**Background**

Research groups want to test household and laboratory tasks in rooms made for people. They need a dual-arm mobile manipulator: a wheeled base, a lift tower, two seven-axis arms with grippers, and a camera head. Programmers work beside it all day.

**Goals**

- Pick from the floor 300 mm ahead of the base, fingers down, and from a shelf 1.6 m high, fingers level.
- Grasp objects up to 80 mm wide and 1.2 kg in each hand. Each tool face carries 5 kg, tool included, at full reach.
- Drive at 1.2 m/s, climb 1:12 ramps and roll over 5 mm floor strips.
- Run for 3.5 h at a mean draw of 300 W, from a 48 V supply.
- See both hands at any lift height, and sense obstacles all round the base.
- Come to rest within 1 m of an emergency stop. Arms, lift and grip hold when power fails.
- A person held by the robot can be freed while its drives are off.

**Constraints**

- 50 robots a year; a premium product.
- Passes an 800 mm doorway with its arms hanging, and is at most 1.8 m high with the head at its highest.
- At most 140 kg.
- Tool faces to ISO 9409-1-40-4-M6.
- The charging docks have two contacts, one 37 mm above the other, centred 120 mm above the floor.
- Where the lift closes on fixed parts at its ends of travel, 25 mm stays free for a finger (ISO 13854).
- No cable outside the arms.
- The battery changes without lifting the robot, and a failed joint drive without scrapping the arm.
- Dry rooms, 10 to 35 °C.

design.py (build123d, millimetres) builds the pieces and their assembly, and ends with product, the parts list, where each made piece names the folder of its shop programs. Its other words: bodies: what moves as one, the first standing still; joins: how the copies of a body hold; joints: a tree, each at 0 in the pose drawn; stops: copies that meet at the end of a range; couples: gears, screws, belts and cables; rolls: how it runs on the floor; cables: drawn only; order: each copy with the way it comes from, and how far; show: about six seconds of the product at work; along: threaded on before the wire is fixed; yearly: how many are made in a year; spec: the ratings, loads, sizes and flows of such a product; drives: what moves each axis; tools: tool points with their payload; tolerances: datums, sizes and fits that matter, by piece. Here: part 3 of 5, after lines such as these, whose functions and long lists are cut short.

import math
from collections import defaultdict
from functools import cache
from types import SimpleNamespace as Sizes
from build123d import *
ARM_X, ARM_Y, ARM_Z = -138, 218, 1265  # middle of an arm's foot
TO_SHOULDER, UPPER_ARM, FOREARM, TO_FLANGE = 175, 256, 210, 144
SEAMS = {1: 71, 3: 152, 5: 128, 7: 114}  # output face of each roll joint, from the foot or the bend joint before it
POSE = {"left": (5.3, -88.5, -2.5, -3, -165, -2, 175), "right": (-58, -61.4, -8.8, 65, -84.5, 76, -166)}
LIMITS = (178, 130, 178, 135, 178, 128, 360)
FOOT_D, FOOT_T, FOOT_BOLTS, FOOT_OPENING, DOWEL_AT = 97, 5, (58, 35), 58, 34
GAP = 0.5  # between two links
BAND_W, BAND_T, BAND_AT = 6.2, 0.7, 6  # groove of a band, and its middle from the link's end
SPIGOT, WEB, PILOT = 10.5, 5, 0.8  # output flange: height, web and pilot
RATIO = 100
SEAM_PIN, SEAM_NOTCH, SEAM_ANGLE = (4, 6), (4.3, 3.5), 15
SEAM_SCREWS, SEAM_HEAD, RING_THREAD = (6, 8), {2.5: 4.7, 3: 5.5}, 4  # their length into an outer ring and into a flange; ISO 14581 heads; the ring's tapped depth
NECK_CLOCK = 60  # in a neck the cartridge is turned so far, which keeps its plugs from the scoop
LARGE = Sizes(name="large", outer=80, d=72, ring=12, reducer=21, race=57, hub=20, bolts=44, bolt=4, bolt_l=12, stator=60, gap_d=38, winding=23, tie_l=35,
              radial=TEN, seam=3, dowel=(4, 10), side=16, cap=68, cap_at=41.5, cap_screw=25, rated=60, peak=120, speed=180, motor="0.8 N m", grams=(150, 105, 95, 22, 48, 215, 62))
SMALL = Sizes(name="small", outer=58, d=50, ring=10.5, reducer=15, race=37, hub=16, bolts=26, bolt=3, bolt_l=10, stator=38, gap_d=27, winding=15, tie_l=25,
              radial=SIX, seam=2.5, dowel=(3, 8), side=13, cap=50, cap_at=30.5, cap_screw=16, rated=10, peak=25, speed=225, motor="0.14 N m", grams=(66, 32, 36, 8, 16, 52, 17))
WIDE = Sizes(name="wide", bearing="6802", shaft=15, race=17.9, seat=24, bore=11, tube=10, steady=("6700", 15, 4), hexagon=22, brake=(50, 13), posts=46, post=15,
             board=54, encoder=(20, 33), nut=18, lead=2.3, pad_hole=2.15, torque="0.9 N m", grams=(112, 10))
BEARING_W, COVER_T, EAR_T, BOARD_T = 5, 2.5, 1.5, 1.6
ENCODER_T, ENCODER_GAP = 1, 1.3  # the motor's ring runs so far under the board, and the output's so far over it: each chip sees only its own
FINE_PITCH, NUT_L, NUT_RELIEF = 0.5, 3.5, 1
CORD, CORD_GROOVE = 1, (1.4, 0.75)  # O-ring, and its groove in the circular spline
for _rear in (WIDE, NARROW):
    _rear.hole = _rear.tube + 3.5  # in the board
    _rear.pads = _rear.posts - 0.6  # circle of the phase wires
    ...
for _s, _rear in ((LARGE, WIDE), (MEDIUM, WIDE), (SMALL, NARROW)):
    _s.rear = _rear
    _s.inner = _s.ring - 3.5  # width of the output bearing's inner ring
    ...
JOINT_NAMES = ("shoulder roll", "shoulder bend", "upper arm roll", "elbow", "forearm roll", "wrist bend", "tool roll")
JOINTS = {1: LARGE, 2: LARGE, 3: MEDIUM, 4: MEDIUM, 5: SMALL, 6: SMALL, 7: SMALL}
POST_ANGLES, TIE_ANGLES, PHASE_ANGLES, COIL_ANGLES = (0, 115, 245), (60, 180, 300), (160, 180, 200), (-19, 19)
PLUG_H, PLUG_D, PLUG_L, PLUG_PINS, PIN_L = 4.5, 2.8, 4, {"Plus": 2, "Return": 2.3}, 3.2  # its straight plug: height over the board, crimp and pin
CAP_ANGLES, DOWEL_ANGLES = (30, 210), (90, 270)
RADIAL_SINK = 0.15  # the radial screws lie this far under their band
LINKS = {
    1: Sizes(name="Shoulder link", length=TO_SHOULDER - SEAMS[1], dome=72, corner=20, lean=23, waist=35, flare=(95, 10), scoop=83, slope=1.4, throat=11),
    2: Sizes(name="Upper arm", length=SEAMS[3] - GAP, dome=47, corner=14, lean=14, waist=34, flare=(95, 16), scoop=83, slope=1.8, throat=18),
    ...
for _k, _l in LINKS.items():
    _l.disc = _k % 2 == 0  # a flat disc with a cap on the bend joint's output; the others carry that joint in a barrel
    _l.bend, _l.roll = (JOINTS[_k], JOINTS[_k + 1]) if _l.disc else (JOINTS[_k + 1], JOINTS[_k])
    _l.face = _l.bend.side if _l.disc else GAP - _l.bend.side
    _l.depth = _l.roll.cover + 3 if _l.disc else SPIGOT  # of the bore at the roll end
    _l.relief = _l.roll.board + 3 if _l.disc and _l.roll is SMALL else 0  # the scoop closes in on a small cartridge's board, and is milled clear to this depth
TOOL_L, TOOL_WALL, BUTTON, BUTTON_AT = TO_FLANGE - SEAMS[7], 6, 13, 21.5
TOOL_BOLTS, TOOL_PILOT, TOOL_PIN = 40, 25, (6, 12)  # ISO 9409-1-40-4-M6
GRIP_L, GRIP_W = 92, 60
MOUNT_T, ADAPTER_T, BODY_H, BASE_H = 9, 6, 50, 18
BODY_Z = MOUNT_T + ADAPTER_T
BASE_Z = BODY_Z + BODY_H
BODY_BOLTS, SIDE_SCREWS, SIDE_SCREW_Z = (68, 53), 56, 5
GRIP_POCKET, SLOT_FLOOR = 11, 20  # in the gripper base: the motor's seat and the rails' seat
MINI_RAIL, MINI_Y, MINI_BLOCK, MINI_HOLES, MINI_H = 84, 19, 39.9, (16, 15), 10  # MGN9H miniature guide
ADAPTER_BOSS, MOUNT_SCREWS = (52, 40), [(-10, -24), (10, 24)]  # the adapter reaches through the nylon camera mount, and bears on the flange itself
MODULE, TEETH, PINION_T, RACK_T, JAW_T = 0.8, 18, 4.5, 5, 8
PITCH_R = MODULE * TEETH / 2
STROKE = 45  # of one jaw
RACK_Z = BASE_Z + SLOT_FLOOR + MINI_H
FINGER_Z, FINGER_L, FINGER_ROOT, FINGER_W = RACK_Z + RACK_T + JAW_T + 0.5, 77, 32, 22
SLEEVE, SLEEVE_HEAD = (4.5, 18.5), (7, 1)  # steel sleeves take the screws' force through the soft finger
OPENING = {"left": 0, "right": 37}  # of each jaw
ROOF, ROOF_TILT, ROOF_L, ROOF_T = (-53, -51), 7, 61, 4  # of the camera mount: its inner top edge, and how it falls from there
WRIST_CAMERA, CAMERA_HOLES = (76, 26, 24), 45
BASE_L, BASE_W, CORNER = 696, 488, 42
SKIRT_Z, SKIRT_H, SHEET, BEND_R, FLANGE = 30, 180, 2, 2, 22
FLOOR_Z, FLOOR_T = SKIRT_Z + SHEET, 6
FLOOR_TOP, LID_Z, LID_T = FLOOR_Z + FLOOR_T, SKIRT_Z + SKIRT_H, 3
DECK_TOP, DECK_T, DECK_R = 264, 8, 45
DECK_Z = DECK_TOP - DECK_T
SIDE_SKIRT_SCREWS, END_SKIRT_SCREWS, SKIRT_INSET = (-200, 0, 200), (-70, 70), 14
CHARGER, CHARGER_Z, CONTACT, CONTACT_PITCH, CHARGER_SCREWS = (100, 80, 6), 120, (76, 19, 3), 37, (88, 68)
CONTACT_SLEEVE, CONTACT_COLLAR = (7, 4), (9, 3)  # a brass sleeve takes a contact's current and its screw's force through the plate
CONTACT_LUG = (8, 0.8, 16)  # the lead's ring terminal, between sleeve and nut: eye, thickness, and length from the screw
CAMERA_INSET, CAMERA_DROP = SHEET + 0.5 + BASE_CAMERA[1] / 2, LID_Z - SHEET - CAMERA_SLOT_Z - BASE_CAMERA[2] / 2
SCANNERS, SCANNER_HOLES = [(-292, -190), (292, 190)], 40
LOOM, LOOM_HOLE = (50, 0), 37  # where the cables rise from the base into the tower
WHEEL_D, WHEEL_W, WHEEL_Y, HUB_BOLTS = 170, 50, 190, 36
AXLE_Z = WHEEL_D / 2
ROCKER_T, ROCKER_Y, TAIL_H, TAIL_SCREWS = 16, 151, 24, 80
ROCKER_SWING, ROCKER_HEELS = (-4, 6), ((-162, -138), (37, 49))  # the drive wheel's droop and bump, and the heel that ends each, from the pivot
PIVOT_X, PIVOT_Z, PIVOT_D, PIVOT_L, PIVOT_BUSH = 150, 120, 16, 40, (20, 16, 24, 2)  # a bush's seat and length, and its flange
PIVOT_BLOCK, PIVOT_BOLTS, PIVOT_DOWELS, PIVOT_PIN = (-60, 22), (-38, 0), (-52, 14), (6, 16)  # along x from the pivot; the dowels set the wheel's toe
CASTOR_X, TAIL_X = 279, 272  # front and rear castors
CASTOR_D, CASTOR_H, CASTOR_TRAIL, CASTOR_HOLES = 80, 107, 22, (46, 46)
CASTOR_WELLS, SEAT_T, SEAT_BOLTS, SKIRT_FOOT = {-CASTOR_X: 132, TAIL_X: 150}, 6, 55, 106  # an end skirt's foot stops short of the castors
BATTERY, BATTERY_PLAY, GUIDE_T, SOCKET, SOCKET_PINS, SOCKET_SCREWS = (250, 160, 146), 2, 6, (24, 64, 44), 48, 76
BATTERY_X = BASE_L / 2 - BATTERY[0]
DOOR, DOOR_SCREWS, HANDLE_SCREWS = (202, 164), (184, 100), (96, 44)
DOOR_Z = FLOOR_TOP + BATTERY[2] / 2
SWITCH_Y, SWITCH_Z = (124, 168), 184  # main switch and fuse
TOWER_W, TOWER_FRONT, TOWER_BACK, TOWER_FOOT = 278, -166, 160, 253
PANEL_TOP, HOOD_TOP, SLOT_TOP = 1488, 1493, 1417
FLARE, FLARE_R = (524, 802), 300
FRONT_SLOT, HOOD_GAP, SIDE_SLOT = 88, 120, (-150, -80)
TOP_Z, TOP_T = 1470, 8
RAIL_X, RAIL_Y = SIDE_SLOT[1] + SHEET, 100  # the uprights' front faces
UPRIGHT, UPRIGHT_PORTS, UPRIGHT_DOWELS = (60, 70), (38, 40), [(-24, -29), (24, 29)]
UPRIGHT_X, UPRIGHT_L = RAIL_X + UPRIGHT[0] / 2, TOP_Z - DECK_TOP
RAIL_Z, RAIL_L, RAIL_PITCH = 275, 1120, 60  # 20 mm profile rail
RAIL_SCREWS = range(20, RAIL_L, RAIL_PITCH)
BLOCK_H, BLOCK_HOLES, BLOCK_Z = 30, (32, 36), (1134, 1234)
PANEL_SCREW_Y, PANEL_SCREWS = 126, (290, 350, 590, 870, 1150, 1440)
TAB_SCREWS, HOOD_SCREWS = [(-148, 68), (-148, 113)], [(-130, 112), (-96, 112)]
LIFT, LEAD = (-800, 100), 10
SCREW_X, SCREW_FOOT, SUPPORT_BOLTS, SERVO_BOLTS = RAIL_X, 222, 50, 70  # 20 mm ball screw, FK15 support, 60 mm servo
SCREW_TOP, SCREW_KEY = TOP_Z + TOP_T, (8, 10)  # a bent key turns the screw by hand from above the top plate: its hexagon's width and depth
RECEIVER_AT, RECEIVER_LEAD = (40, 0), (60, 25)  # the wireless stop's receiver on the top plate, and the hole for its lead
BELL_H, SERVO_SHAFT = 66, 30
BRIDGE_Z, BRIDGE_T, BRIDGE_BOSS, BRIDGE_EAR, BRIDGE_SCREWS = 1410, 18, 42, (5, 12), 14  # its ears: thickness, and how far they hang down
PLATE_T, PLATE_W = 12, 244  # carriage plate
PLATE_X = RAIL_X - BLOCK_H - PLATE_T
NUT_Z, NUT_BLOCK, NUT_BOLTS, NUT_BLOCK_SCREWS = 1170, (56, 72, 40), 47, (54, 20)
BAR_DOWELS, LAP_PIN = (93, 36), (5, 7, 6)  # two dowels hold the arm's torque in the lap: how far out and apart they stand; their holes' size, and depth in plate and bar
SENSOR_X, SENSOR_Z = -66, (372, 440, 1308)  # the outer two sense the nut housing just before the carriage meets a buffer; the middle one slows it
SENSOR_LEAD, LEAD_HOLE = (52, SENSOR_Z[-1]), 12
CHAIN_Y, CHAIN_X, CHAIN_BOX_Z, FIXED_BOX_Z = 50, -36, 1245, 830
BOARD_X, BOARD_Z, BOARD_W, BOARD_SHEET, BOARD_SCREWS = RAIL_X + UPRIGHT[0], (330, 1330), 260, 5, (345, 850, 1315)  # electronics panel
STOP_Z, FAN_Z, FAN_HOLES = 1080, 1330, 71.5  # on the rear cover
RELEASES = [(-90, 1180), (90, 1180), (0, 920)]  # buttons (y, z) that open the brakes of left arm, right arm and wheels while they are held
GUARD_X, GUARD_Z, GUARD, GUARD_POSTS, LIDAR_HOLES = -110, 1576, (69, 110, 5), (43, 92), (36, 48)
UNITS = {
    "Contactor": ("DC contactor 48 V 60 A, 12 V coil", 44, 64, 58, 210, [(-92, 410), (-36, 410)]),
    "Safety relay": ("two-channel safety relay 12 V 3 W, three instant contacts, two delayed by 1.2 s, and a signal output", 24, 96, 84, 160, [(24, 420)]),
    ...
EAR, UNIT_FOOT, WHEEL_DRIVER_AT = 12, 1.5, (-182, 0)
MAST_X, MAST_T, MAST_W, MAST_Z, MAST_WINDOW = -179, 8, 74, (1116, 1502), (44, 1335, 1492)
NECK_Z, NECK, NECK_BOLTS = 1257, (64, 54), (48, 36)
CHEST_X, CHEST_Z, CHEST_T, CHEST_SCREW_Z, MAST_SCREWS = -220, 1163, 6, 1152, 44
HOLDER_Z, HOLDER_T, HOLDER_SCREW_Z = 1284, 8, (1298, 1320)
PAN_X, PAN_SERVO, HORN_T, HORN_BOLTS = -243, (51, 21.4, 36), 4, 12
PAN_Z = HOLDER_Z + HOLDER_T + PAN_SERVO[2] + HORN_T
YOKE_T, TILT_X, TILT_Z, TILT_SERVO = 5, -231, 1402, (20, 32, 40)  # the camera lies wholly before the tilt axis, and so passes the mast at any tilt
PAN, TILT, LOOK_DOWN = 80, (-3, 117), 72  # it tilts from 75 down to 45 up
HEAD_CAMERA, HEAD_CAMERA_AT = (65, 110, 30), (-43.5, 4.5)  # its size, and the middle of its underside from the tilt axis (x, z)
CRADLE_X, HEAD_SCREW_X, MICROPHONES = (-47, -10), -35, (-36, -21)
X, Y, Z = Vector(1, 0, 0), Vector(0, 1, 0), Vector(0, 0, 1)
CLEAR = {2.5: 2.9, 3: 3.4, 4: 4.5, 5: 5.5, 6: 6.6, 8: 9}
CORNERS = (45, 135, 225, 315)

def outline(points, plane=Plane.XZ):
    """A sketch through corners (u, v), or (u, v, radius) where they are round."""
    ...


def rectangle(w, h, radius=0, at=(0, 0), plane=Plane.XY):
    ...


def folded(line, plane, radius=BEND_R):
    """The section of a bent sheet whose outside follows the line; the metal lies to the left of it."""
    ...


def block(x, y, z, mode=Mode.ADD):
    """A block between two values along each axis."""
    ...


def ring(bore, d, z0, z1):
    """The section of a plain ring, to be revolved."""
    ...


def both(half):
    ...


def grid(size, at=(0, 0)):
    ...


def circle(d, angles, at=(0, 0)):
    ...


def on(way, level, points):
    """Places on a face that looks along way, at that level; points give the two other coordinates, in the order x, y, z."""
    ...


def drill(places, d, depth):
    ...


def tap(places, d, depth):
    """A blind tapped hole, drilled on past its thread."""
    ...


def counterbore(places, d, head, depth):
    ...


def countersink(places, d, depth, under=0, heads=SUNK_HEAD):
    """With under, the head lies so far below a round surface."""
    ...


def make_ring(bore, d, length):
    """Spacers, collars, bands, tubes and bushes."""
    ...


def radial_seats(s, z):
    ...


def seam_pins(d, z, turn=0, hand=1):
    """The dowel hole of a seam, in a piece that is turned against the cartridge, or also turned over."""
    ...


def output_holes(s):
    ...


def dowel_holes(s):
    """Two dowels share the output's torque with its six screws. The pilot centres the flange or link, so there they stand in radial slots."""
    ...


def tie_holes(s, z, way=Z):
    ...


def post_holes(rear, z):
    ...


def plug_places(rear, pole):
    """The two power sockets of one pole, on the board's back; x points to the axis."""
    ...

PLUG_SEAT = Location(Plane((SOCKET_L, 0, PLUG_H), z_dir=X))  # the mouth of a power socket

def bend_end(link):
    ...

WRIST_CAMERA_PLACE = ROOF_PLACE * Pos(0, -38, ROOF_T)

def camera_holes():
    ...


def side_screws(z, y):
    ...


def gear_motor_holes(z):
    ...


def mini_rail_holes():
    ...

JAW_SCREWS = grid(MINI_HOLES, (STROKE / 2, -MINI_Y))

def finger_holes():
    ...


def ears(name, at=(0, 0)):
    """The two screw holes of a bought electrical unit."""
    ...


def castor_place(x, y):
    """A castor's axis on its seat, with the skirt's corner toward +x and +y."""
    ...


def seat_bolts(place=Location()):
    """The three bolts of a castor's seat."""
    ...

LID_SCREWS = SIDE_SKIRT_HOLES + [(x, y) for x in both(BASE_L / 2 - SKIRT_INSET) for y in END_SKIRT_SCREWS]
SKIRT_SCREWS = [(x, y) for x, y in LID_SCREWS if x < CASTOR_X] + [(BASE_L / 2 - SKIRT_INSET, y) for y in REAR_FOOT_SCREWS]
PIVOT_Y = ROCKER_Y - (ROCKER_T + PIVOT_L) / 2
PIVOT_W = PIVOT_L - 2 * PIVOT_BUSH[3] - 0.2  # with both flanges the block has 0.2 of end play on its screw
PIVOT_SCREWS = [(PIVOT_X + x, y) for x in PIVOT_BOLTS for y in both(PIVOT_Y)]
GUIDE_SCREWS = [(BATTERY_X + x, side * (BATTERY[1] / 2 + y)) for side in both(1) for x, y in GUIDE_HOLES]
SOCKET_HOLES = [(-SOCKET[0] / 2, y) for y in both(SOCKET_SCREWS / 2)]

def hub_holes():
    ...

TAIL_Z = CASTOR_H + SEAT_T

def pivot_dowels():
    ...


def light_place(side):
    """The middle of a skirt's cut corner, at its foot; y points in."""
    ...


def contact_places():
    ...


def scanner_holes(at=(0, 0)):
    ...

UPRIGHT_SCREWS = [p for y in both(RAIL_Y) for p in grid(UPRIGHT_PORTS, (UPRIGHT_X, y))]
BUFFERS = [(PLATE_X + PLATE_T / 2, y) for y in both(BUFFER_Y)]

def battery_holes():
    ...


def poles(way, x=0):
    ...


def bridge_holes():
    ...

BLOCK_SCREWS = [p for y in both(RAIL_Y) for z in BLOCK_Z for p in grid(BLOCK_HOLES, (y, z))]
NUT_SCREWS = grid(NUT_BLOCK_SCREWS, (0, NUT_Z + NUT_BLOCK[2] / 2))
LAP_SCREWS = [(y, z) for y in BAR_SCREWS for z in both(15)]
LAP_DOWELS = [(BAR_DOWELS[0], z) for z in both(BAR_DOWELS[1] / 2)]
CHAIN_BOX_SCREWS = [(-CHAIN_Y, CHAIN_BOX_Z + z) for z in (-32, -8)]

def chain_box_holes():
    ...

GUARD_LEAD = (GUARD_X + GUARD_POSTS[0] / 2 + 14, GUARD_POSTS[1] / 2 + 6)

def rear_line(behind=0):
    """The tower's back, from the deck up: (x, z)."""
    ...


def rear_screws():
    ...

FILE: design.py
def make_rear_cover():
    with BuildPart() as cover:
        extrude(folded(rear_line(SHEET), Plane.XZ, FLARE_R), TOWER_W / 2, both=True)
        for x, z in rear_screws():
            drill(on(X, x + SHEET, [(y, z) for y in both(PANEL_SCREW_Y)]), CLEAR[3], SHEET)
        back = lambda points: on(X, TOWER_BACK + SHEET, [(y, z - DECK_TOP) for y, z in points])
        drill(back([(0, STOP_Z), *RELEASES]), 22.4, SHEET)
        drill(back(grid((FAN_HOLES, FAN_HOLES), (0, FAN_Z))), CLEAR[4], SHEET)
        for k in range(-3, 4):
            extrude(rectangle(2 * math.sqrt(38 ** 2 - (10 * k) ** 2) - 6, 6, 2.5, (0, FAN_Z - DECK_TOP + 10 * k), Plane.YZ.offset(TOWER_BACK)), SHEET, mode=Mode.SUBTRACT)
            extrude(rectangle(160, 6, 2.5, (0, 110 + 14 * k), Plane.YZ.offset(TOWER_FOOT)), SHEET, mode=Mode.SUBTRACT)
    return cover.part


def fan_holes():
    return on(-Z, 0, grid((FAN_HOLES, FAN_HOLES)))


def make_fan():
    with BuildPart() as fan:
        extrude(rectangle(80, 80, 5), 25)
        revolve(ring(32, 76, 0, 25), Axis.Z, mode=Mode.SUBTRACT)
        with Locations((0, 0, 12)), PolarLocations(26, 7):
            Box(25, 16, 1.5, rotation=(35, 0, 0))
        drill(fan_holes(), 4, 12)
    return fan.part


COVER_MIDDLE = (FRONT_SLOT + TOWER_W - 2 * SHEET) / 4


def make_corner_cover():
    """It is the same on both sides; y runs from its middle."""
    x, half, back = TOWER_FRONT + SHEET, COVER_MIDDLE - FRONT_SLOT / 2, SIDE_SLOT[0]
    with BuildPart() as cover:
        extrude(folded([(back, half), (x, half), (x, -half), (back, -half)], Plane.XY), UPRIGHT_L)
        for z in (0, UPRIGHT_L):
            block((x - 1, x + 3), both(half - 14), (z - 5, z + 5), Mode.SUBTRACT)
        extrude(folded([(x + 24, UPRIGHT_L), (x, UPRIGHT_L), (x, 0), (x + 24, 0)], Plane.XZ), half - 16, both=True)
        tabs = [(u, v - COVER_MIDDLE) for u, v in TAB_SCREWS]
        drill(on(-Z, 0, tabs) + on(Z, UPRIGHT_L, tabs), CLEAR[4], SHEET)
    return cover.part


def make_hood(side):
    y, back, height = -TOWER_W / 2, SIDE_SLOT[1] - 0.5, HOOD_TOP - SLOT_TOP
    with BuildPart() as hood:
        extrude(folded([(TOWER_FRONT, -HOOD_GAP / 2), (TOWER_FRONT, y), (back, y)], Plane.XY), height)
        block((TOWER_FRONT + 10, back + 1), (y - 1, y + 3), (height - 5, height + 1), Mode.SUBTRACT)
        extrude(folded([(y + 38, height), (y, height), (y, height - 10)], Plane.YZ.offset(TOWER_FRONT + 12)), back - TOWER_FRONT - 12)
        drill(on(Z, height, [(u, -v) for u, v in HOOD_SCREWS]), CLEAR[4], SHEET)
        if side > 0:
            mirror(about=Plane.XZ, mode=Mode.REPLACE)
    return hood.part


def make_hood_spacer():
    return make_ring(5, 10, HOOD_TOP - SHEET - TOP_Z - TOP_T)


# ---------------------------------------------------------------- lidars and head
def lidar_holes():
    return on(-Z, 0, grid(LIDAR_HOLES))


def make_lidar():
    with BuildPart() as lidar:
        extrude(rectangle(65, 65, 6), 24)
        with Locations(*[(0, y, 14) for y in both(32.5)]), GridLocations(6, 0, 8, 1):
            Box(3, 6, 22, mode=Mode.SUBTRACT)
        revolve(outline([(0, 24), (23, 24), (20, 36), (0, 36)]), Axis.Z)
        drill(lidar_holes(), 3, 6)
    return lidar.part


def make_lidar_dome():
    with BuildPart() as dome:
        revolve(outline([(0, 36), (19.5, 36), (19.5, 59, 19), (0, 59)]), Axis.Z)
    return dome.part


def make_guard_plate():
    with BuildPart() as plate:
        extrude(rectangle(*GUARD[:2], 4), GUARD[2])
        countersink(on(Z, GUARD[2], grid(GUARD_POSTS)), 4, GUARD[2])
        countersink(on(Z, GUARD[2], grid(LIDAR_HOLES)), 3, GUARD[2])
    return plate.part


def make_guard_post():
    length = GUARD_Z - TOP_Z - TOP_T
    with BuildPart() as post:
        revolve(ring(0, 8, 0, length), Axis.Z)
        tap(on(-Z, 0, [(0, 0)]) + on(Z, length, [(0, 0)]), 4, 10)
    return post.part

def make_mast():
    """x is across, and y the height above the floor."""
    (low, high), (width, sill, lintel) = MAST_Z, MAST_WINDOW
    with BuildPart() as mast:
        extrude(rectangle(MAST_W, high - low, 1.5, (0, (low + high) / 2)), MAST_T)
        extrude(rectangle(width, lintel - sill, 4, (0, (sill + lintel) / 2)), MAST_T, mode=Mode.SUBTRACT)
        back = lambda points: on(Z, MAST_T, points)
        drill(back([(0, NECK_Z)]), 16, MAST_T)
        drill(back(grid(NECK_BOLTS, (0, NECK_Z))), CLEAR[5], MAST_T)
        countersink(back([(y, CHEST_SCREW_Z) for y in both(MAST_SCREWS / 2)]), 4, MAST_T)
        drill(back([(y, z) for y in both(MAST_SCREWS / 2) for z in HOLDER_SCREW_Z]), 4, MAST_T)
    return mast.part


NECK_L = PLATE_X - MAST_X - MAST_T


def make_mast_block():
    with BuildPart() as neck:
        extrude(rectangle(*NECK, 5), NECK_L)
        extrude(rectangle(30, 36, 8.5), NECK_L, mode=Mode.SUBTRACT)
        drill(on(Z, NECK_L, grid(NECK_BOLTS)), CLEAR[5], NECK_L)
    return neck.part


def make_chest_bracket():
    """Its origin is the middle of the lidar's seat."""
    back = MAST_X - CHEST_X
    with BuildPart() as bracket:
        extrude(outline([(-34, 0), (back - 7, 0), (back - 7, -20), (back, -20), (back, CHEST_T), (-34, CHEST_T)]), 35, both=True)
        countersink(on(Z, CHEST_T, grid(LIDAR_HOLES)), 3, CHEST_T)
        drill(on(Z, CHEST_T, [(24, 0)]), 8, CHEST_T)
        drill(on(X, back, [(y, CHEST_SCREW_Z - CHEST_Z) for y in both(MAST_SCREWS / 2)]), 4, 7)
    return bracket.part


PAN_SCREWS = [(0, 0), (30, 0)]  # from the pan axis


def make_servo_holder():
    """Its origin is the foot of the pan servo, on its axis."""
    back, top = MAST_X - PAN_X, PAN_SERVO[2]
    with BuildPart() as holder:
        extrude(outline([(-15.5, -HOLDER_T), (back, -HOLDER_T), (back, top + 2), (back - 23, top + 2), (back - 23, 0), (-11.5, 0), (-11.5, top - 1), (-15.5, top - 1)]), 15, both=True)
        block((back - 7, back), both(30), (-HOLDER_T, top + 2))
        drill(on(Z, 0, PAN_SCREWS), CLEAR[3], HOLDER_T)
        drill(on(-X, -15.5, [(0, z) for z in (11, 21)]), 2.5, 4)
        drill(on(X, back, [(y, z - HOLDER_Z - HOLDER_T) for y in both(MAST_SCREWS / 2) for z in HOLDER_SCREW_Z]), CLEAR[4], 7)
        drill(on(Z, top + 2, [(back - 12, 0)]), 12, top + 2 + HOLDER_T)  # the head's leads
    return holder.part


def make_pan_servo():
    length, width, height = PAN_SERVO
    with BuildPart() as servo:
        extrude(rectangle(length, width, 3, (length / 2 - 11, 0)), height)
        drill(on(Z, height, [(0, 0)]), 6.06, 12)
        drill(on(-Z, 0, PAN_SCREWS), 3, 6)
    return servo.part


def horn_holes(way, level):
    return on(way, level, [(x, 0) for x in both(HORN_BOLTS / 2)])


def make_pan_horn():
    with BuildPart() as horn:
        revolve(outline([(0, -HORN_T - 11.9), (3, -HORN_T - 11.9), (3, 0.1 - HORN_T), (9, 0.1 - HORN_T), (9, 0), (0, 0)]), Axis.Z)
        drill(horn_holes(Z, 0), 2.5, HORN_T - 0.1)
    return horn.part


TILT_SEAT = TILT_SERVO[2] - TILT_SERVO[0]  # the tilt servo lies on the yoke so far behind its axis
TILT_SCREWS = [(TILT_SEAT, y) for y in both(10)]
TILT_FOOT = -TILT_SERVO[0] / 2
YOKE_H = TILT_Z + TILT_FOOT - PAN_Z


def make_yoke():
    back = TILT_X + TILT_SEAT - PAN_X
    with BuildPart() as yoke:
        extrude(outline([(-9.5, -9.5, 8), (7, -9.5), (back - 11, -17), (back + 11, -17, 3), (back + 11, 17, 3), (back - 11, 17), (7, 9.5), (-9.5, 9.5, 8)], Plane.XY), YOKE_T)
        extrude(rectangle(*TILT_SERVO[:2], 3, (back, 0)), YOKE_H)
        extrude(outline([(11, YOKE_T), (back - 10, YOKE_T), (back - 10, 25)]), 8, both=True)
        countersink(horn_holes(Z, YOKE_T), 2.5, YOKE_T)
        counterbore(on(-Z, 0, [(back, y) for _, y in TILT_SCREWS]), 3, YOKE_H - 7, YOKE_H)
    return yoke.part


HORN_Y = TILT_SERVO[1] / 2 + HORN_T


def make_tilt_servo():
    depth, width, height = TILT_SERVO
    with BuildPart() as servo:
        tail = height + TILT_FOOT
        extrude(outline([(TILT_FOOT, -depth / 2, 9.9), (tail, -depth / 2, 1), (tail, depth / 2, 3), (TILT_FOOT, depth / 2, 9.9)]), width / 2, both=True)
        drill(on(Y, width / 2, [(0, 0)]), 6.06, width)
        drill(on(-Z, TILT_FOOT, TILT_SCREWS), 3, 6)
    return servo.part


def make_tilt_horns():
    with BuildPart() as horns:
        inner = HORN_Y - HORN_T + 0.1
        revolve(outline([(0, -HORN_Y), (9, -HORN_Y), (9, -inner), (3, -inner), (3, inner), (9, inner), (9, HORN_Y), (0, HORN_Y)], Plane.XY), Axis.Y)
        drill(horn_holes(Y, HORN_Y) + horn_holes(-Y, -HORN_Y), 2.5, HORN_T - 0.1)
    return horns.part


def head_camera_holes(z):
    return on(-Z, z, [(HEAD_SCREW_X, y) for y in both(CAMERA_HOLES / 2)])


def cheek_holes(y):
    return [p for way in (-Y, Y) for p in on(way, way.Y * y, [(HEAD_SCREW_X, HEAD_CAMERA_AT[1] + HEAD_CAMERA[2] / 2)])]


CHEEK_Y = HEAD_CAMERA[1] / 2 + 3.3


def make_cradle():
    """It looks along -x from the tilt axis."""
    seat, half = HEAD_CAMERA_AT[1], HEAD_CAMERA[1] / 2 + 0.1
    with BuildPart() as cradle:
        block(CRADLE_X, both(half), (seat - 4, seat))
        block((TILT_FOOT - 3, 0), both(HORN_Y), (seat - 4, seat), Mode.SUBTRACT)
        for side in both(1):
            block(CRADLE_X, (side * half, side * CHEEK_Y), (seat - 12, seat + 20))
            extrude(outline([(-26, seat - 4), (-8, -8, 6), (10, -8, 7), (10, seat, 3), (-26, seat)], Plane.XZ.offset(side * (HORN_Y + YOKE_T / 2))), YOKE_T / 2, both=True)
        countersink(horn_holes(Y, HORN_Y + YOKE_T) + horn_holes(-Y, -HORN_Y - YOKE_T), 2.5, YOKE_T)
        countersink(cheek_holes(CHEEK_Y), 2.5, CHEEK_Y - half)
        drill(head_camera_holes(seat - 4), CLEAR[3], 4)
    return cradle.part


def make_head_camera():
    (length, width, height), (x, seat) = HEAD_CAMERA, HEAD_CAMERA_AT
    with BuildPart() as camera:
        extrude(rectangle(width, height, 12, (0, seat + height / 2), Plane.YZ.offset(x + length / 2)), 1.5 - length)
        fillet(camera.faces().sort_by(Axis.X)[-1].edges(), 3)
        drill(head_camera_holes(seat), 3, 6)
        drill(cheek_holes(width / 2), 2.5, 6)
        drill(on(Z, seat + height, [(u, 0) for u in MICROPHONES]), 2, 2)
    return camera.part


def make_head_camera_glass():
    (length, width, height), (x, seat) = HEAD_CAMERA, HEAD_CAMERA_AT
    with BuildPart() as glass:
        extrude(rectangle(width, height, 12, (0, seat + height / 2), Plane.YZ.offset(x - length / 2)), 1.5)
        drill(on(-X, x - length / 2, [(y, seat + height / 2) for y in (-32, 0, 32)]), 14, 0.6)
    return glass.part


# ---------------------------------------------------------------- layout: where each copy stands, what it moves with, and how it gets there
PLACES, BODIES, SCREWS = defaultdict(list), defaultdict(list), {}
JOINS, AXES, STOPS, COUPLES, DRIVES, CABLES, TOOLS, WHEELS = ([] for _ in range(8))
HERE, FLIP = Location(), Rot(180, 0, 0)


def spot(frame, x=0, y=0, z=0):
    return Vector((frame * Pos(x, y, z)).position)


def along(frame, way=Z):
    return spot(frame, *way) - spot(frame)


def newest(piece):
    return f"{piece}-{len(PLACES[piece])}"


def put(piece, body, at):
    PLACES[piece].append(at)
    BODIES[body].append(newest(piece))
    return newest(piece)


def joint(name, kind, fixed, moves, frame, way=Z, **words):
    AXES.append({"name": name, "type": kind, "on": fixed, "moves": moves, "at": spot(frame), "axis": along(frame, way), **words})


def cable(d, *points, finish="black rubber"):
    """Each point is a body, a frame, a place in that frame and the cable's heading there."""
    CABLES.append({"d": d, "finish": finish, "through": [[body, spot(frame, *at), along(frame, Vector(way).normalized())] for body, frame, at, way in points]})


class Stage:
    """What is built aside and goes in as one, with its steps."""

    def __init__(self, name):
        self.name, self.steps = name, []

    def step(self, copies, way=None, travel=0, **words):
        self.steps.append({"put": copies, **({"from": way, "travel": travel} if travel else {}), **words})
        return copies

    def fit(self, piece, body, at, way=None, travel=0, to=None, by=None, **words):
        copy = self.step([put(piece, body, at)], way, travel, **words)[0]
        if to:
            JOINS.append([copy, to, by])
        return copy

    def screws(self, kind, d, length, body, places, **words):
        """Screws that stand side by side go in at one step."""
        piece, rows = f"{kind} M{d}x{length}", defaultdict(list)
        SCREWS[piece] = (kind, d, length)
        for at in places:
            rows[tuple(round(v, 5) for v in along(at))].append(put(piece, body, at))
        for way, copies in rows.items():
            self.step(copies, way, 0 if "path" in words else length + 1, **words)

    def take(self, other, way, travel):
        self.steps += [{"group": other.name, "steps": other.steps}, {"put": ["@" + other.name], "from": way, "travel": travel}]


def within(frame, places, depth=0):
    return [frame * p * Pos(0, 0, -depth) for p in places]


def bearing(stage, name, inner_body, outer_body, at, way, travel, shaft):
    rings = stage.step([put(f"{name} inner ring", inner_body, at), put(f"{name} outer ring", outer_body, at)], way, travel)
    JOINS.append([rings[0], shaft, "press"])
    return rings[1]


def cartridge(name, s, fixed, moved, at, turned):
    """One joint's drive: at is its place on the link before it, and turned the same place on the link that it moves."""
    size, rear, rotor, back = s.name.title(), s.rear.name.title(), name + " rotor", along(at)
    deep = lambda z: at * Pos(0, 0, z)
    stage, spindle = Stage(name), Stage(rotor)
    shaft = spindle.fit(f"{size} rotor shaft", rotor, at)
    magnets = spindle.fit(f"{size} rotor", rotor, at, back, 40, shaft, "glue")
    front = bearing(spindle, f"{rear} bearing", rotor, fixed, deep(s.reducer), -back, 20, shaft)
    bearing(spindle, f"{rear} bearing", rotor, fixed, deep(s.cover - 6.5), back, 20, shaft)
    housing = stage.fit(f"{size} stator housing", fixed, at)
    stator = stage.fit(f"{size} stator", fixed, at, back, 30, housing, "glue")
    stage.take(spindle, back, 45)
    JOINS.append([front, housing, "press"])
    stage.fit(f"{rear} wave washer", fixed, deep(s.cover - 1.5), back, 12)
    stage.fit(f"{size} motor cover", fixed, at, back, 16)
    # Hub and wave generator are pressed on while the shaft's other end is still bare and stands on the anvil, so that no bearing takes the force.
    hub = stage.fit(f"{rear} rotor hub", rotor, deep(s.cover), back, 12, shaft, "press")
    cam = stage.fit(f"{size} wave generator", rotor, at, -back, 16, shaft, "press")
    gear = Stage(name + " reducer")
    reducer = gear.step([put(f"{size} outer ring", fixed, at), put(f"{size} circular spline", fixed, at), put(f"{size} inner ring", moved, turned), put(f"{size} flexspline", moved, turned)])
    gear.fit(f"{size} O-ring", fixed, deep(s.reducer - CORD_GROOVE[1] / 2), back, 3)
    stage.take(gear, -back, 16)
    stage.screws("Screw", 2.5, s.tie_l, fixed, within(at, tie_holes(s, s.cover)))
    brake = stage.step([put(f"{rear} brake", fixed, deep(s.cover)), put(f"{rear} brake disc", rotor, deep(s.cover))], back, 18)
    stage.step([put(f"{rear} board post", fixed, p) for p in within(at, post_holes(s.rear, s.cover + EAR_T))], back, 20)
    tube = stage.fit(f"{size} wire tube", moved, turned, back, s.board, reducer[3], "glue")
    seat = Pos(0, 0, s.cover + s.rear.stub + 1)
    steady = stage.step([put(f"{rear} tube bearing inner ring", moved, turned * seat), put(f"{rear} tube bearing outer ring", rotor, at * seat)], back, 12)
    JOINS.extend([copy, seat, "glue"] for copy, seat in zip(steady, (tube, hub)))
    motor_ring = Stage(name + " motor encoder")
    nut = motor_ring.fit(f"{rear} ring nut", rotor, deep(s.cover + s.rear.hub - NUT_L))
    motor_ring.fit(f"{rear} encoder ring", rotor, deep(s.board - ENCODER_GAP - ENCODER_T), back, 5, nut, "glue")
    stage.take(motor_ring, back, 10)
    if s.rear is WIDE:
        stage.fit("Gap pad", fixed, deep(s.cover + s.rear.brake[1]), back, 6, brake[0], "glue")
    driver = Stage(name + " board")
    board = driver.fit(f"{rear} drive board", fixed, deep(s.board))
    sockets = {pole: within(deep(s.board), plug_places(s.rear, k)) for k, pole in enumerate(PLUG_PINS)}
    for pole, places in sockets.items():
        JOINS.extend([copy, board, "solder"] for copy in driver.step([put(pole + " socket", fixed, p) for p in places], back, 5))
    stage.take(driver, back, 10)
    stage.screws("Button screw", 2.5, 6, fixed, within(at, post_holes(s.rear, s.board + BOARD_T)))
    encoder, behind = Stage(name + " encoder"), turned * Pos(0, 0, s.board + BOARD_T)
    carrier = encoder.fit(f"{rear} encoder hub", moved, behind)
    encoder.fit(f"{rear} encoder ring", moved, behind * Pos(0, 0, ENCODER_GAP), -back, 5, carrier, "glue")
    stage.take(encoder, back, 8)
    for pole, places in sockets.items():
        for p in places:
            stage.fit(pole + " plug", fixed, p * PLUG_SEAT, path=[(PIN_L + 0.5) * along(p, X), 6 * back])
    dowels = [put("Dowel {}x{}".format(*s.dowel), moved, p) for p in within(turned, dowel_holes(s), s.dowel[1] / 2)]
    JOINS.extend([dowel, reducer[2], "press"] for dowel in stage.step(dowels, -back, s.dowel[1]))
    joint(rotor, "hinge", fixed, rotor, at, -Z if name.endswith("roll") else Z)
    COUPLES.append({"follows": rotor, "drive": name, "ratio": -RATIO, "between": [cam, reducer[3]], "unit": True})
    DRIVES.append({"joint": name, "by": [stator, magnets], "rated": s.rated, "peak": s.peak, "speed": s.speed, "brake": True})
    for pad, colour in zip(circle(s.rear.pads, PHASE_ANGLES), ("red", "yellow", "blue")):
        cable(s.rear.lead, (fixed, at, (*pad, s.housing - 1.5), Z), (fixed, at, (*pad, s.board), Z), finish=colour + " rubber")
    for coil, pad in zip(circle(s.rear.brake[0] - 3, COIL_ANGLES), circle(s.rear.plugs, COIL_ANGLES)):
        cable(0.9, (fixed, at, (*coil, s.cover + s.rear.brake[1]), Z), (fixed, at, (*pad, s.board), Z), finish="white rubber")
    return stage


def band(stage, s, body, frame, z, wall):
    """The dowel and the radial screws that go through a link's wall into an outer ring (z > 0) or a flange, and the band that covers them; frame is the cartridge's."""
    for pin in within(frame, seam_pins(s.outer - 2 * BAND_T, z), RADIAL_SINK):
        stage.fit("Seam dowel", body, pin, along(pin), SEAM_PIN[1] + 2, wall, "press")
    stage.screws("Sunk screw" if s.seam == 2.5 else "Seam screw", s.seam, SEAM_SCREWS[z < 0], body, within(frame, radial_seats(s, z), RADIAL_SINK))
    stage.fit(f"{s.name.title()} band", body, frame * Pos(0, 0, z - BAND_W / 2 + 0.2), in_place="opened")


def gripper(stage, hand, body, flange):
    out, opening, high = along(flange), OPENING[hand], lambda z: flange * Pos(0, 0, z)
    eye, case, drive = Stage(hand + " wrist camera"), Stage(hand + " gripper case"), Stage(hand + " gripper drive")
    seat = flange * WRIST_CAMERA_PLACE
    eye.fit("Camera mount", body, flange)
    eye.step([put("Wrist camera", body, seat), put("Wrist camera glass", body, seat * Pos(0, 0, WRIST_CAMERA[2] - 1))], along(seat), 10)
    eye.screws("Sunk screw", 3, 8, body, within(seat, camera_holes(), -ROOF_T))
    case.fit("Gripper body", body, high(BODY_Z))
    adapter = case.fit("Gripper adapter", body, flange, -out, 10)
    case.screws("Sunk screw", 3, 12, body, within(flange, on(-Z, MOUNT_T, grid(BODY_BOLTS))))
    case.fit("Tool dowel", body, flange * Pos(-TOOL_BOLTS / 2, 0, -TOOL_PIN[1] / 2), -out, 8, adapter, "press")
    case.take(eye, -out, 16)
    case.screws("Sunk screw", 2.5, 14, body, within(flange, on(-Z, 0, MOUNT_SCREWS), RADIAL_SINK))
    stage.take(case, out, 90)
    stage.screws("Screw", 6, 20, body, within(flange, on(Z, MOUNT_T + 2, circle(TOOL_BOLTS, CORNERS))))

    base = drive.fit("Gripper base", body, high(BASE_Z))
    axis, per_mm = hand + " gripper", math.degrees(1 / PITCH_R)
    turn = Rot(0, 0, 80 + (-opening * per_mm) % (360 / TEETH))
    motor = drive.step([put("Gear motor", body, high(BASE_Z + GRIP_POCKET)), put("Gear motor shaft", axis, high(BASE_Z + GRIP_POCKET) * turn)], -out, 40)
    drive.screws("Screw", 3, 10, body, within(high(BASE_Z), gear_motor_holes(SLOT_FLOOR), 3.5))
    pinion = drive.fit("Pinion", axis, high(RACK_Z) * turn, out, 16)
    screw = high(RACK_Z) * turn * on(X, 5.5, [(0, -4)])[0]
    drive.fit("Set screw", axis, screw, along(screw), 5)
    joint(axis, "hinge", body, axis, flange, -Z, range=[-opening * per_mm, (STROKE - opening) * per_mm])
    DRIVES.append({"joint": axis, "by": motor, "rated": 0.9, "peak": 2, "speed": 400, "brake": True})
    jaws = [(f"{hand} {which} jaw", flange * Rot(0, 0, a)) for which, a in (("first", 0), ("second", 180))]
    for jaw, side in jaws:
        floor, slid = side * Pos(0, -MINI_Y, BASE_Z + SLOT_FLOOR), side * Pos(-opening, 0, 0)
        guide_way = drive.step([put("Mini rail", body, floor), put("Mini block", jaw, floor * Pos(STROKE / 2 - opening, 0, 0))], out, MINI_H + 2)
        drive.screws("Screw", 4, 14, body, within(floor, mini_rail_holes(), GRIP_POCKET - SLOT_FLOOR))
        rack = drive.fit("Rack", jaw, slid * Pos(0, 0, RACK_Z), out, 10)
        drive.fit("Jaw", jaw, slid * Pos(0, 0, RACK_Z + RACK_T), out, 10)
        drive.screws("Screw", 3, 12, jaw, within(slid, on(Z, RACK_Z + RACK_T + JAW_T, JAW_SCREWS), 3.5))
        joint(jaw, "slide", body, jaw, floor, -X, range=[-opening, STROKE - opening])
        STOPS.extend({"joint": jaw, "at": end - opening, "between": [guide_way[1], base]} for end in (0, STROKE))
        COUPLES.append({"follows": jaw, "drive": axis, "ratio": 1 / per_mm, "between": [rack, pinion]})
    for jaw, side in jaws:
        at = side * Pos(-opening, 0, FINGER_Z)
        drive.fit("Finger", jaw, at, out, 15)
        heads = within(at, finger_holes(), FINGER_W - SLEEVE[1])
        drive.step([put("Finger sleeve", jaw, p) for p in heads], along(at, Y), FINGER_W + 2)
        drive.screws("Screw", 3, 25, jaw, heads)
    stage.take(drive, out, 60)
    stage.screws("Sunk screw", 3, 8, body, within(high(BASE_Z), side_screws(SIDE_SCREW_Z, GRIP_W / 2)))


def close_link(stage, host, number, leg):
    """Once a link has the next cartridge, its service loop is coiled: under a disc's cap, or in a neck, which then goes onto its flange."""
    link, s, out = LINKS[number], leg.s, along(leg.at, -Z)
    if link.disc:
        cap = leg.link * bend_end(link) * Pos(0, 0, s.cap_at - s.side) * FLIP
        stage.fit(f"{s.name.title()} cap", leg.moved, cap, out, s.cap_at)
        stage.screws("Black screw", 2.5, s.cap_screw, leg.moved, within(cap, on(-Z, 0, circle(s.bolts, [-a for a in CAP_ANGLES]))))
    else:
        stage.take(host, out, SPIGOT + 2)
        band(stage, s, leg.moved, leg.turned, -BAND_AT, leg.copy)


def arm(hand, y):
    """An arm from its foot to its fingers. Returns its stage, and for each joint what the cables need."""
    stage, body, frame, way = Stage(hand + " arm"), "carriage", Pos(ARM_X, y, ARM_Z) * Rot(0, -90, 0), []
    root = stage.fit("Arm root", body, frame)
    plug = frame * Location(Plane((0, 3 - LARGE.outer / 2, 15), x_dir=X, z_dir=-Y))
    stage.fit("Root plug", body, plug, along(plug), 6, root, "glue")
    stage.fit("Foot dowel", body, frame * Pos(0, math.copysign(DOWEL_AT, y), -6), along(frame, -Z), 8, root, "press")
    copy, host = root, stage  # the piece that takes the next cartridge, and where that is done
    for k, (s, angle, limit) in enumerate(zip(JOINTS.values(), POSE[hand], LIMITS), 1):
        name, roll, size = f"{hand} {JOINT_NAMES[k - 1]}", k % 2 == 1, s.name.title()
        moved = f"{hand} {LINKS[k].name.lower() if k in LINKS else 'tool'}"
        after = frame * (Rot(0, 0, angle) if roll else Rot(0, angle, 0))
        seat = Pos(0, 0, SEAMS[k]) * FLIP if roll else Pos(0, -s.side, 0) * Rot(-90, 0, 0)
        clocked = Rot(0, 0, NECK_CLOCK * (roll and k > 1))
        at, turned = frame * seat * clocked, after * seat * clocked
        out, bush = along(at, -Z), f"{s.rear.name.title()} wire bush"
        joint(name, "hinge", body, moved, frame, Z if roll else Y, range=[-limit - angle, limit - angle])
        drive = cartridge(name, s, body, moved, at, turned)
        if roll:
            flange = drive.fit(f"{size} output flange", moved, turned, out, WEB + 2)
            drive.fit(bush, moved, turned, out, SPIGOT + 2, flange, "glue")
            drive.screws("Screw", s.bolt, s.bolt_l, moved, within(turned, output_holes(s), -WEB))
        host.take(drive, out, s.board + 10)
        band(host, s, body, at, GAP + BAND_AT, copy)
        if way:
            close_link(stage, host, k - 1, way[-1])
        if roll:
            frame = after * Pos(0, 0, {1: TO_SHOULDER, 3: UPPER_ARM, 5: FOREARM, 7: TO_FLANGE}[k])
            if k in LINKS:
                link, host = frame * Rot(0, 180, 0), Stage(moved)
                copy = host.fit(LINKS[k].name, moved, link)
            else:
                link = after * Pos(0, 0, SEAMS[k])
                copy = stage.fit("Tool flange", moved, link, out, SPIGOT + 2)
                band(stage, s, moved, turned, -BAND_AT, copy)
        else:
            frame, link, host = after, after * Rot(0, 0, 180), stage
            copy = stage.fit(LINKS[k].name, moved, link, out, WEB + 2)
            stage.fit(bush, moved, turned, out, s.cap_at, copy, "glue")
            stage.screws("Screw", s.bolt, s.bolt_l, moved, within(turned, output_holes(s), -WEB))
        way.append(Sizes(s=s, fixed=body, moved=moved, at=at, turned=turned, link=link, copy=copy))
        body = moved
    button = link * Location(Plane((SMALL.outer / 2 - 3, 0, BUTTON_AT), x_dir=Y, z_dir=X))
    stage.fit("Button bush", body, button * Pos(0, -1) * FLIP, along(button), 17, copy, "glue")
    stage.fit("Wrist button", body, button, along(button), 6, copy, "glue")
    # The arm is rated at its flange, and gripper and camera (1.4 kg) count toward the 5 kg. This gripper's fingers are rated at 1.4 kg.
    TOOLS.append({"on": copy, "at": spot(frame), "payload_kg": 5})
    gripper(stage, hand, body, frame)
    return stage, way


def castor(stage, body, x, y):
    """A castor under its seat."""
    name, at = f"{'front' if x < 0 else 'rear'} {'left' if y < 0 else 'right'} castor", Pos(x, y, CASTOR_H)
    axle = Pos(x + CASTOR_TRAIL, y, CASTOR_D / 2) * Rot(-90, 0, 0)
    parts = stage.step([put("Castor plate", body, at), put("Castor fork", name, at), put("Castor wheel", name + " wheel", axle)], -Z, 10)
    stage.screws("Screw", 6, 10, body, within(at, on(-Z, -3, grid(CASTOR_HOLES))))
    joint(name, "hinge", body, name, at)
    joint(name + " wheel", "hinge", name, name + " wheel", axle)
    WHEELS.append([name + " wheel", parts[2]])


def running_gear(stage):
    for hand, side in zip(POSE, both(1)):
        y, out = side * ROCKER_Y, side * Y
        seat, bolts = Stage(hand + " front castor"), seat_bolts(castor_place(-CASTOR_X, y))
        seat.fit("Castor seat", "base", castor_place(-CASTOR_X, y))
        castor(seat, "base", -CASTOR_X, y)
        stage.step([put("Seat spacer", "base", p) for p in on(Z, FLOOR_TOP, bolts)], Z, 10)
        stage.take(seat, Z, CASTOR_H + 5)
        stage.screws("Screw", 6, 80, "base", on(Z, CASTOR_H + SEAT_T, bolts))

        rocker, wheel, unit, pivot = hand + " rocker", hand + " wheel", Stage(hand + " wheel unit"), Stage(hand + " pivot")
        hub, axis = (Pos(*at) * Rot(-90 * side, 0, 0) for at in ((0, side * WHEEL_Y, AXLE_Z), (PIVOT_X, side * PIVOT_Y, PIVOT_Z)))
        joint(rocker, "hinge", "base", rocker, Pos(spot(axis)), Y, range=ROCKER_SWING, holds_by="load")  # it follows the floor
        lever = unit.fit("Rocker", rocker, Pos(0, y, 0) * Rot(90, 0, 0))
        motor = unit.step([put("Hub motor stator", rocker, hub), put("Hub motor wheel", wheel, hub)], out, 10)
        unit.screws("Screw", 6, 25, rocker, within(hub, hub_holes(), -ROCKER_T))
        unit.fit("Rocker seat", rocker, Pos(TAIL_X, y, CASTOR_H), -Z, 10)
        unit.screws("Screw", 6, 30, rocker, on(Z, TAIL_Z + TAIL_H, [(TAIL_X + x, y) for x in both(TAIL_SCREWS / 2)]))
        castor(unit, rocker, TAIL_X, y)
        foot = Pos(PIVOT_X, side * PIVOT_Y, FLOOR_TOP)
        stand = pivot.fit("Pivot block", "base", foot)
        for face in (axis * turn * Pos(0, 0, PIVOT_W / 2) for turn in (HERE, FLIP)):
            pivot.fit("Rocker bush", "base", face, along(face), PIVOT_BUSH[1], stand, "press")
        dowels = [put("Pivot dowel", "base", p) for p in within(foot, pivot_dowels(), PIVOT_PIN[1] - FLOOR_T)]
        JOINS.extend([dowel, stand, "press"] for dowel in pivot.step(dowels, -Z, PIVOT_PIN[1]))
        unit.take(pivot, -out, 10)
        unit.fit("Shoulder screw", rocker, axis * Pos(0, 0, PIVOT_L / 2) * FLIP, -out, PIVOT_L + 23)
        stage.take(unit, Z, WHEEL_D / 2)
        stage.screws("Screw", 8, 20, "base", on(-Z, FLOOR_Z, (p for p in PIVOT_SCREWS if p[1] * side > 0)))
        joint(wheel, "hinge", rocker, wheel, Pos(spot(hub)), Y)
        STOPS.extend({"joint": rocker, "at": end, "between": [lever, "Floor plate-1"]} for end in ROCKER_SWING)
        DRIVES.append({"joint": wheel, "by": motor, "rated": 10, "peak": 25, "speed": 810, "brake": True})
        WHEELS.append([wheel, motor[1]])


BATTERY_AT, DOOR_AT = Pos(BATTERY_X, 0, FLOOR_TOP), Location(Plane.YZ.offset(BASE_L / 2)) * Pos(0, DOOR_Z)


def battery_bay(stage):
    stage.step([put("Battery guide", "base", BATTERY_AT * Pos(0, side * BATTERY[1] / 2, GUIDE_T / 2) * Rot(90 - 90 * side, 0, 0)) for side in both(1)], Z, 10)
    stage.screws("Screw", 5, 12, "base", on(Z, FLOOR_TOP + GUIDE_T, GUIDE_SCREWS))
    stage.step([put("Battery socket", "base", BATTERY_AT), *(put("Socket contact", "base", p) for p in within(BATTERY_AT, poles(X, -SOCKET[0])))], Z, 10)
    stage.screws("Screw", 4, 12, "base", within(BATTERY_AT, on(Z, 6, SOCKET_HOLES)))


def battery_drawer(stage):
    drawer = Stage("battery")
    drawer.fit("Battery", "base", BATTERY_AT)
    drawer.fit("Battery door", "base", DOOR_AT, X, 10)
    drawer.fit("Battery handle", "base", DOOR_AT * Pos(0, 0, SHEET), X, 10)
    drawer.screws("Button screw", 5, 12, "base", within(BATTERY_AT, battery_holes(), -2 * SHEET))
    stage.take(drawer, X, BATTERY[0] + 5)
    stage.screws("Button screw", 4, 8, "base", within(DOOR_AT, on(Z, SHEET, grid(DOOR_SCREWS))))


def unit_on(stage, name, frame):
    stage.fit(name, "base", frame, along(frame), 10)
    stage.screws("Screw", 4, 6, "base", within(frame, on(Z, UNIT_FOOT, ears(name))))


def panel_switch(stage, name, face):
    stage.fit(name, "base", face, along(face), 45)
    stage.fit("Switch nut", "base", face * Pos(0, 0, -SHEET - 5), along(face, -Z), 42)


def clinch(stage, d, sheet, places):
    """Self-clinching nuts, pressed into the far side of a flange."""
    JOINS.extend([nut, sheet, "press"] for nut in stage.step([put(f"Clinch nut M{d}", "base", p) for p in places], along(places[0]), 4))


def skirts(stage):
    under_flange = lambda at, screws: within(at, on(-Z, SKIRT_H - SHEET, [(x, SKIRT_INSET) for x in screws]))
    for turn, end in ((0, "front"), (180, "rear")):
        side, face = Stage(f"skirt beside the {end}"), Stage(end + " skirt")
        at = Rot(0, 0, turn) * Pos(0, -BASE_W / 2, SKIRT_Z)
        skirt = side.fit("Side skirt", "base", at)
        clinch(side, 4, skirt, under_flange(at, SIDE_SKIRT_SCREWS))
        for corner in (at * light_place(k) for k in both(1)):
            side.fit("Light strip", "base", corner, along(corner, Y), 6, skirt, "glue")
        stage.take(side, along(at, -Y), 50)
        at = Rot(0, 0, turn) * Pos(-BASE_L / 2, 0, SKIRT_Z) * Rot(0, 0, -90)
        skirt = face.fit(end.title() + " skirt", "base", at)
        clinch(face, 4, skirt, under_flange(at, END_SKIRT_SCREWS))
        outside = at * Location(Plane.XZ) * Pos(0, CHARGER_Z - SKIRT_Z, 0)
        if end == "front":
            face.fit("Charging plate", "base", outside, -X, 10)
            face.screws("Button screw", 3, 8, "base", within(outside, on(-Z, -SHEET, grid(CHARGER_SCREWS))))
            face.step([put("Charging contact", "base", outside * Pos(*p, CHARGER[2] - 2)) for p in contact_places()], -X, 5)
            studs = [outside * Pos(*p) for p in contact_places()]
            face.step([put("Contact sleeve", "base", p) for p in studs], X, 8)
            face.screws("Sunk screw", 4, 16, "base", within(outside, on(Z, CHARGER[2] - 2 + CONTACT[2], contact_places())))
            face.step([put("Ring terminal", "base", p * FLIP * Pos(0, 0, CONTACT_COLLAR[1])) for p in studs], X, 10)
            face.step([put("Nut M4", "base", p * FLIP * Pos(0, 0, CONTACT_COLLAR[1] + CONTACT_LUG[1])) for p in studs], X, 10)
            camera = at * Pos(0, CAMERA_INSET, SKIRT_H - SHEET - CAMERA_DROP) * FLIP
            face.step([put("Camera spacer", "base", p) for p in within(camera, camera_holes())], X, FLANGE)
            face.fit("Base camera", "base", camera, X, FLANGE + 5)
            face.screws("Button screw", 3, 12, "base", within(camera, camera_holes(), -CAMERA_DROP - SHEET))
        else:
            clinch(face, 4, skirt, within(DOOR_AT, on(-Z, -SHEET, grid(DOOR_SCREWS))))
            for name, x in zip(("Main switch", "Fuse holder"), SWITCH_Y):
                panel_switch(face, name, outside * Pos(x, SWITCH_Z - CHARGER_Z, 0))
        stage.take(face, along(at, -Y), 50)
    stage.screws("Button screw", 4, 8, "base", on(-Z, SKIRT_Z, SKIRT_SCREWS))
    lid, top = Stage("lid"), LID_Z + LID_T
    lid.fit("Skirt lid", "base", Pos(0, 0, LID_Z))
    lid.fit("Lid grommet", "base", Pos(*LOOM, LID_Z), Z, LID_T + 4)
    for at in SCANNERS:
        lid.fit("Floor lidar", "base", Pos(*at, top), Z, 10)
        lid.screws("Screw", 3, 8, "base", on(-Z, LID_Z, scanner_holes(at)))
    stage.take(lid, Z, 90)
    stage.screws("Button screw", 4, 8, "base", on(Z, top, LID_SCREWS))

def lift():
    stage, columns, axis = Stage("lift"), {}, lambda z: Pos(SCREW_X, 0, z)
    stage.fit("Deck", "base", Pos(0, 0, DECK_Z))
    stage.fit("Deck grommet", "base", Pos(*LOOM, DECK_Z), Z, DECK_T + 4)
    for y in both(RAIL_Y)[::-1]:
        upright, track = Stage(f"upright at {y}"), lambda z: Pos(RAIL_X, y, z) * Rot(0, -90, 0)
        columns[y] = upright.fit("Upright", "base", Pos(UPRIGHT_X, y, DECK_TOP))
        upright.fit("Rail", "base", track(RAIL_Z), -X, 10)
        upright.screws("Screw", 5, 16, "base", within(track(RAIL_Z), on(Z, 9, [(x, 0) for x in RAIL_SCREWS])))
        for z in BLOCK_Z:
            upright.fit("Rail block", "carriage", track(z), Z, RAIL_Z + RAIL_L + 45 - z)
        for z in SENSOR_Z * (y > 0):
            at = Pos(SENSOR_X, y - UPRIGHT[1] / 2, z) * Rot(90, 0, 0)
            upright.fit("Limit switch", "base", at, -Y, 10)
            upright.screws("Screw", 3, 12, "base", within(at, on(Z, 8, [(0, v) for v in both(9)])))
        stage.take(upright, Z, 10)
    stage.screws("Screw", 8, 25, "base", on(-Z, DECK_Z, UPRIGHT_SCREWS))
    support = stage.step([put("Screw support", "base", axis(DECK_TOP)), put("Support race", "lift screw", axis(DECK_TOP))], Z, 30)
    stage.fit("Motor bell", "base", axis(DECK_Z - BELL_H), -Z, 20)
    stage.screws("Screw", 5, 25, "base", within(axis(DECK_TOP), on(Z, 9, circle(SUPPORT_BOLTS, CORNERS))))
    screw, nut = stage.step([put("Ball screw", "lift screw", axis(SCREW_FOOT)), put("Ball nut", "carriage", axis(NUT_Z))], Z, 60)
    JOINS.append([screw, support[1], "press"])
    motor = Stage("lift servo")
    servo = motor.step([put("Lift servo", "base", axis(DECK_Z - BELL_H)), put("Lift servo rotor", "lift screw", axis(DECK_Z - BELL_H))])
    JOINS.append([motor.fit("Coupling", "lift screw", axis(SCREW_FOOT - 17), Z, 20, servo[1], "clamp"), screw, "clamp"])
    stage.take(motor, -Z, 45)
    stage.screws("Screw", 5, 16, "base", within(axis(DECK_Z - BELL_H), on(-Z, -8, circle(SERVO_BOLTS, CORNERS))))
    stage.fit("Nut housing", "carriage", axis(NUT_Z), Z, SCREW_TOP + 3 - NUT_Z)
    stage.screws("Screw", 6, 20, "carriage", within(axis(NUT_Z), on(-Z, -10, circle(NUT_BOLTS, CORNERS))))
    bearing(stage, "Top bearing", "lift screw", "base", axis(BRIDGE_Z), Z, SCREW_TOP + 3 - BRIDGE_Z, screw)
    stage.fit("Bridge", "base", axis(BRIDGE_Z), Z, 75)
    stage.screws("Sunk screw", 5, 12, "base", within(axis(BRIDGE_Z), bridge_holes()))
    low = stage.step([put("Buffer", "base", p) for p in on(Z, DECK_TOP, BUFFERS)], Z, 10)
    carriage = Stage("carriage")
    plate = carriage.fit("Carriage plate", "carriage", Pos(PLATE_X, 0, ARM_Z))
    dowels = [put("Foot dowel", "carriage", p) for p in on(-X, PLATE_X + LAP_PIN[1] - 0.5, [(side * y, ARM_Z + z) for side in both(1) for y, z in LAP_DOWELS])]
    JOINS.extend([dowel, plate, "press"] for dowel in carriage.step(dowels, -X, 8))
    carriage.fit("Carriage box", "carriage", Location(Plane.YZ.offset(PLATE_X + PLATE_T)) * Pos(-CHAIN_Y, CHAIN_BOX_Z), X, 10)
    carriage.screws("Screw", 4, 12, "carriage", on(-X, PLATE_X + 6, CHAIN_BOX_SCREWS))
    stage.take(carriage, -X, 100)
    stage.screws("Screw", 5, 12, "carriage", on(-X, PLATE_X + 5.5, BLOCK_SCREWS))
    stage.screws("Screw", 6, 16, "carriage", on(-X, PLATE_X + 6.5, NUT_SCREWS))
    roof, guard, top = Stage("top plate"), Stage("top lidar"), TOP_Z + TOP_T
    roof.fit("Top plate", "base", Pos(0, 0, TOP_Z))
    roof.fit("Top grommet", "base", Pos(*GUARD_LEAD, TOP_Z), Z, TOP_T + 4)
    unit_on(roof, "Stop receiver", Pos(*RECEIVER_AT, top))
    high = roof.step([put("Buffer", "base", p) for p in on(-Z, TOP_Z, BUFFERS)], -Z, 10)
    posts, seat = grid(GUARD_POSTS, (GUARD_X, 0)), Pos(GUARD_X, 0, GUARD_Z)
    roof.step([put("Guard post", "base", p) for p in on(Z, top, posts)], Z, 10)
    roof.screws("Screw", 4, 16, "base", on(-Z, TOP_Z, posts))
    guard.fit("Guard plate", "base", seat)
    guard.step([put("Top lidar", "base", seat * FLIP), put("Lidar dome", "base", seat * FLIP)], -Z, 10)
    guard.screws("Sunk screw", 3, 10, "base", within(seat * FLIP, lidar_holes(), -GUARD[2]))
    roof.take(guard, Z, 65)
    roof.screws("Sunk screw", 4, 12, "base", on(Z, GUARD_Z + GUARD[2], posts))
    stage.take(roof, Z, 40)
    stage.screws("Screw", 8, 25, "base", on(Z, top, UPRIGHT_SCREWS))
    # Once the carriage has lined the rails up, the dowel holes are drilled and reamed through deck and top plate into the uprights.
    for y, column in columns.items():
        for way, z in ((-Z, DECK_TOP), (Z, TOP_Z)):
            dowels = [put("Foot dowel", "base", p) for p in within(Pos(UPRIGHT_X, y), on(way, z, UPRIGHT_DOWELS), 6)]
            JOINS.extend([dowel, column, "press"] for dowel in stage.step(dowels, way, 16))
    joint("lift", "slide", "base", "carriage", axis(NUT_Z), range=LIFT)
    joint("lift screw", "hinge", "base", "lift screw", axis(DECK_TOP))
    STOPS.extend({"joint": "lift", "at": end, "between": [plate, buffers[0]]} for end, buffers in zip(LIFT, (low, high)))
    COUPLES.append({"follows": "lift screw", "drive": "lift", "ratio": -360 / LEAD, "between": [screw, nut], "unit": True})
    DRIVES.append({"joint": "lift", "by": servo, "rated": 700, "peak": 2100, "speed": 150, "brake": True})
    return stage


PANEL = Location(Plane.YZ.offset(BOARD_X + BOARD_SHEET))  # the rear face of the electronics panel


def electronics(stage):
    panel = Stage("electronics")
    panel.fit("Electronics panel", "base", PANEL * Pos(0, 0, -BOARD_SHEET))
    panel.fit("Panel grommet", "base", PANEL * Pos(*SENSOR_LEAD, -BOARD_SHEET), X, BOARD_SHEET + 4)
    for name, unit in UNITS.items():
        for at in unit[5]:
            unit_on(panel, name, PANEL * Pos(*at))
    box = PANEL * Pos(CHAIN_Y, FIXED_BOX_Z, -BOARD_SHEET) * Rot(0, 180, 0)
    panel.fit("Fixed box", "base", box, -X, 10)
    panel.screws("Screw", 4, 12, "base", within(box, chain_box_holes(), -BOARD_SHEET))
    stage.take(panel, X, 40)
    stage.screws("Screw", 5, 12, "base", within(PANEL, on(Z, 0, [(y, z) for y in both(RAIL_Y) for z in BOARD_SCREWS])))


def covers(stage):
    deck = Pos(0, 0, DECK_TOP)
    for hand, side in zip(POSE, both(1)):
        panel = Stage(hand + " side panel")
        nuts = [on(-X, x - SHEET, [(side * PANEL_SCREW_Y, z + DECK_TOP)])[0] for x, z in rear_screws()]
        clinch(panel, 3, panel.fit(hand.title() + " side panel", "base", deck), nuts)
        stage.take(panel, side * Y, 30)
        stage.screws("Button screw", 3, 6, "base", on(-X, SIDE_SLOT[1], [(side * (PANEL_SCREW_Y + 1), z) for z in PANEL_SCREWS]))
        stage.fit("Shoulder bar", "carriage", Pos(ARM_X, side * ARM_Y, ARM_Z) * Rot(90 - 90 * side, 0, 0), -X, 20)
        stage.screws("Screw", 6, 20, "carriage", on(-X, ARM_X + 7, [(side * y, ARM_Z + z) for y, z in LAP_SCREWS]))
        stage.fit("Corner cover", "base", deck * Pos(0, side * COVER_MIDDLE), -X, 30)
        tabs = [(x, side * y) for x, y in TAB_SCREWS]
        stage.screws("Button screw", 4, 8, "base", on(Z, DECK_TOP + SHEET, tabs))
        stage.screws("Button screw", 4, 8, "base", on(-Z, TOP_Z - SHEET, tabs), path=[-12 * Z, 14 * X, -80 * Z, 90 * side * Y])
        holes = [(x, side * y) for x, y in HOOD_SCREWS]
        stage.step([put("Hood spacer", "base", p) for p in on(Z, TOP_Z + TOP_T, holes)], Z, 15)
        stage.fit(hand.title() + " hood", "base", Pos(0, 0, SLOT_TOP), Z, 80)
        stage.screws("Button screw", 4, 20, "base", on(Z, HOOD_TOP, holes))
    rear, outside = Stage("rear cover"), Location(Plane.YZ.offset(TOWER_BACK + SHEET))
    rear.fit("Rear cover", "base", deck)
    fan = outside * Pos(0, FAN_Z, -SHEET) * FLIP
    rear.fit("Fan", "base", fan, -X, 10)
    rear.screws("Button screw", 4, 10, "base", within(fan, fan_holes(), -SHEET))
    panel_switch(rear, "Stop button", outside * Pos(0, STOP_Z))
    for at in RELEASES:
        panel_switch(rear, "Release button", outside * Pos(*at))
    stage.take(rear, X, 60)
    stage.screws("Button screw", 3, 6, "base", [p for x, z in rear_screws() for p in on(X, x + SHEET, [(y, z + DECK_TOP) for y in both(PANEL_SCREW_Y)])])


PAN_AT, TILT_AT = Pos(PAN_X, 0, PAN_Z), Pos(TILT_X, 0, TILT_Z)
HEAD_AT = TILT_AT * Rot(0, -LOOK_DOWN, 0)
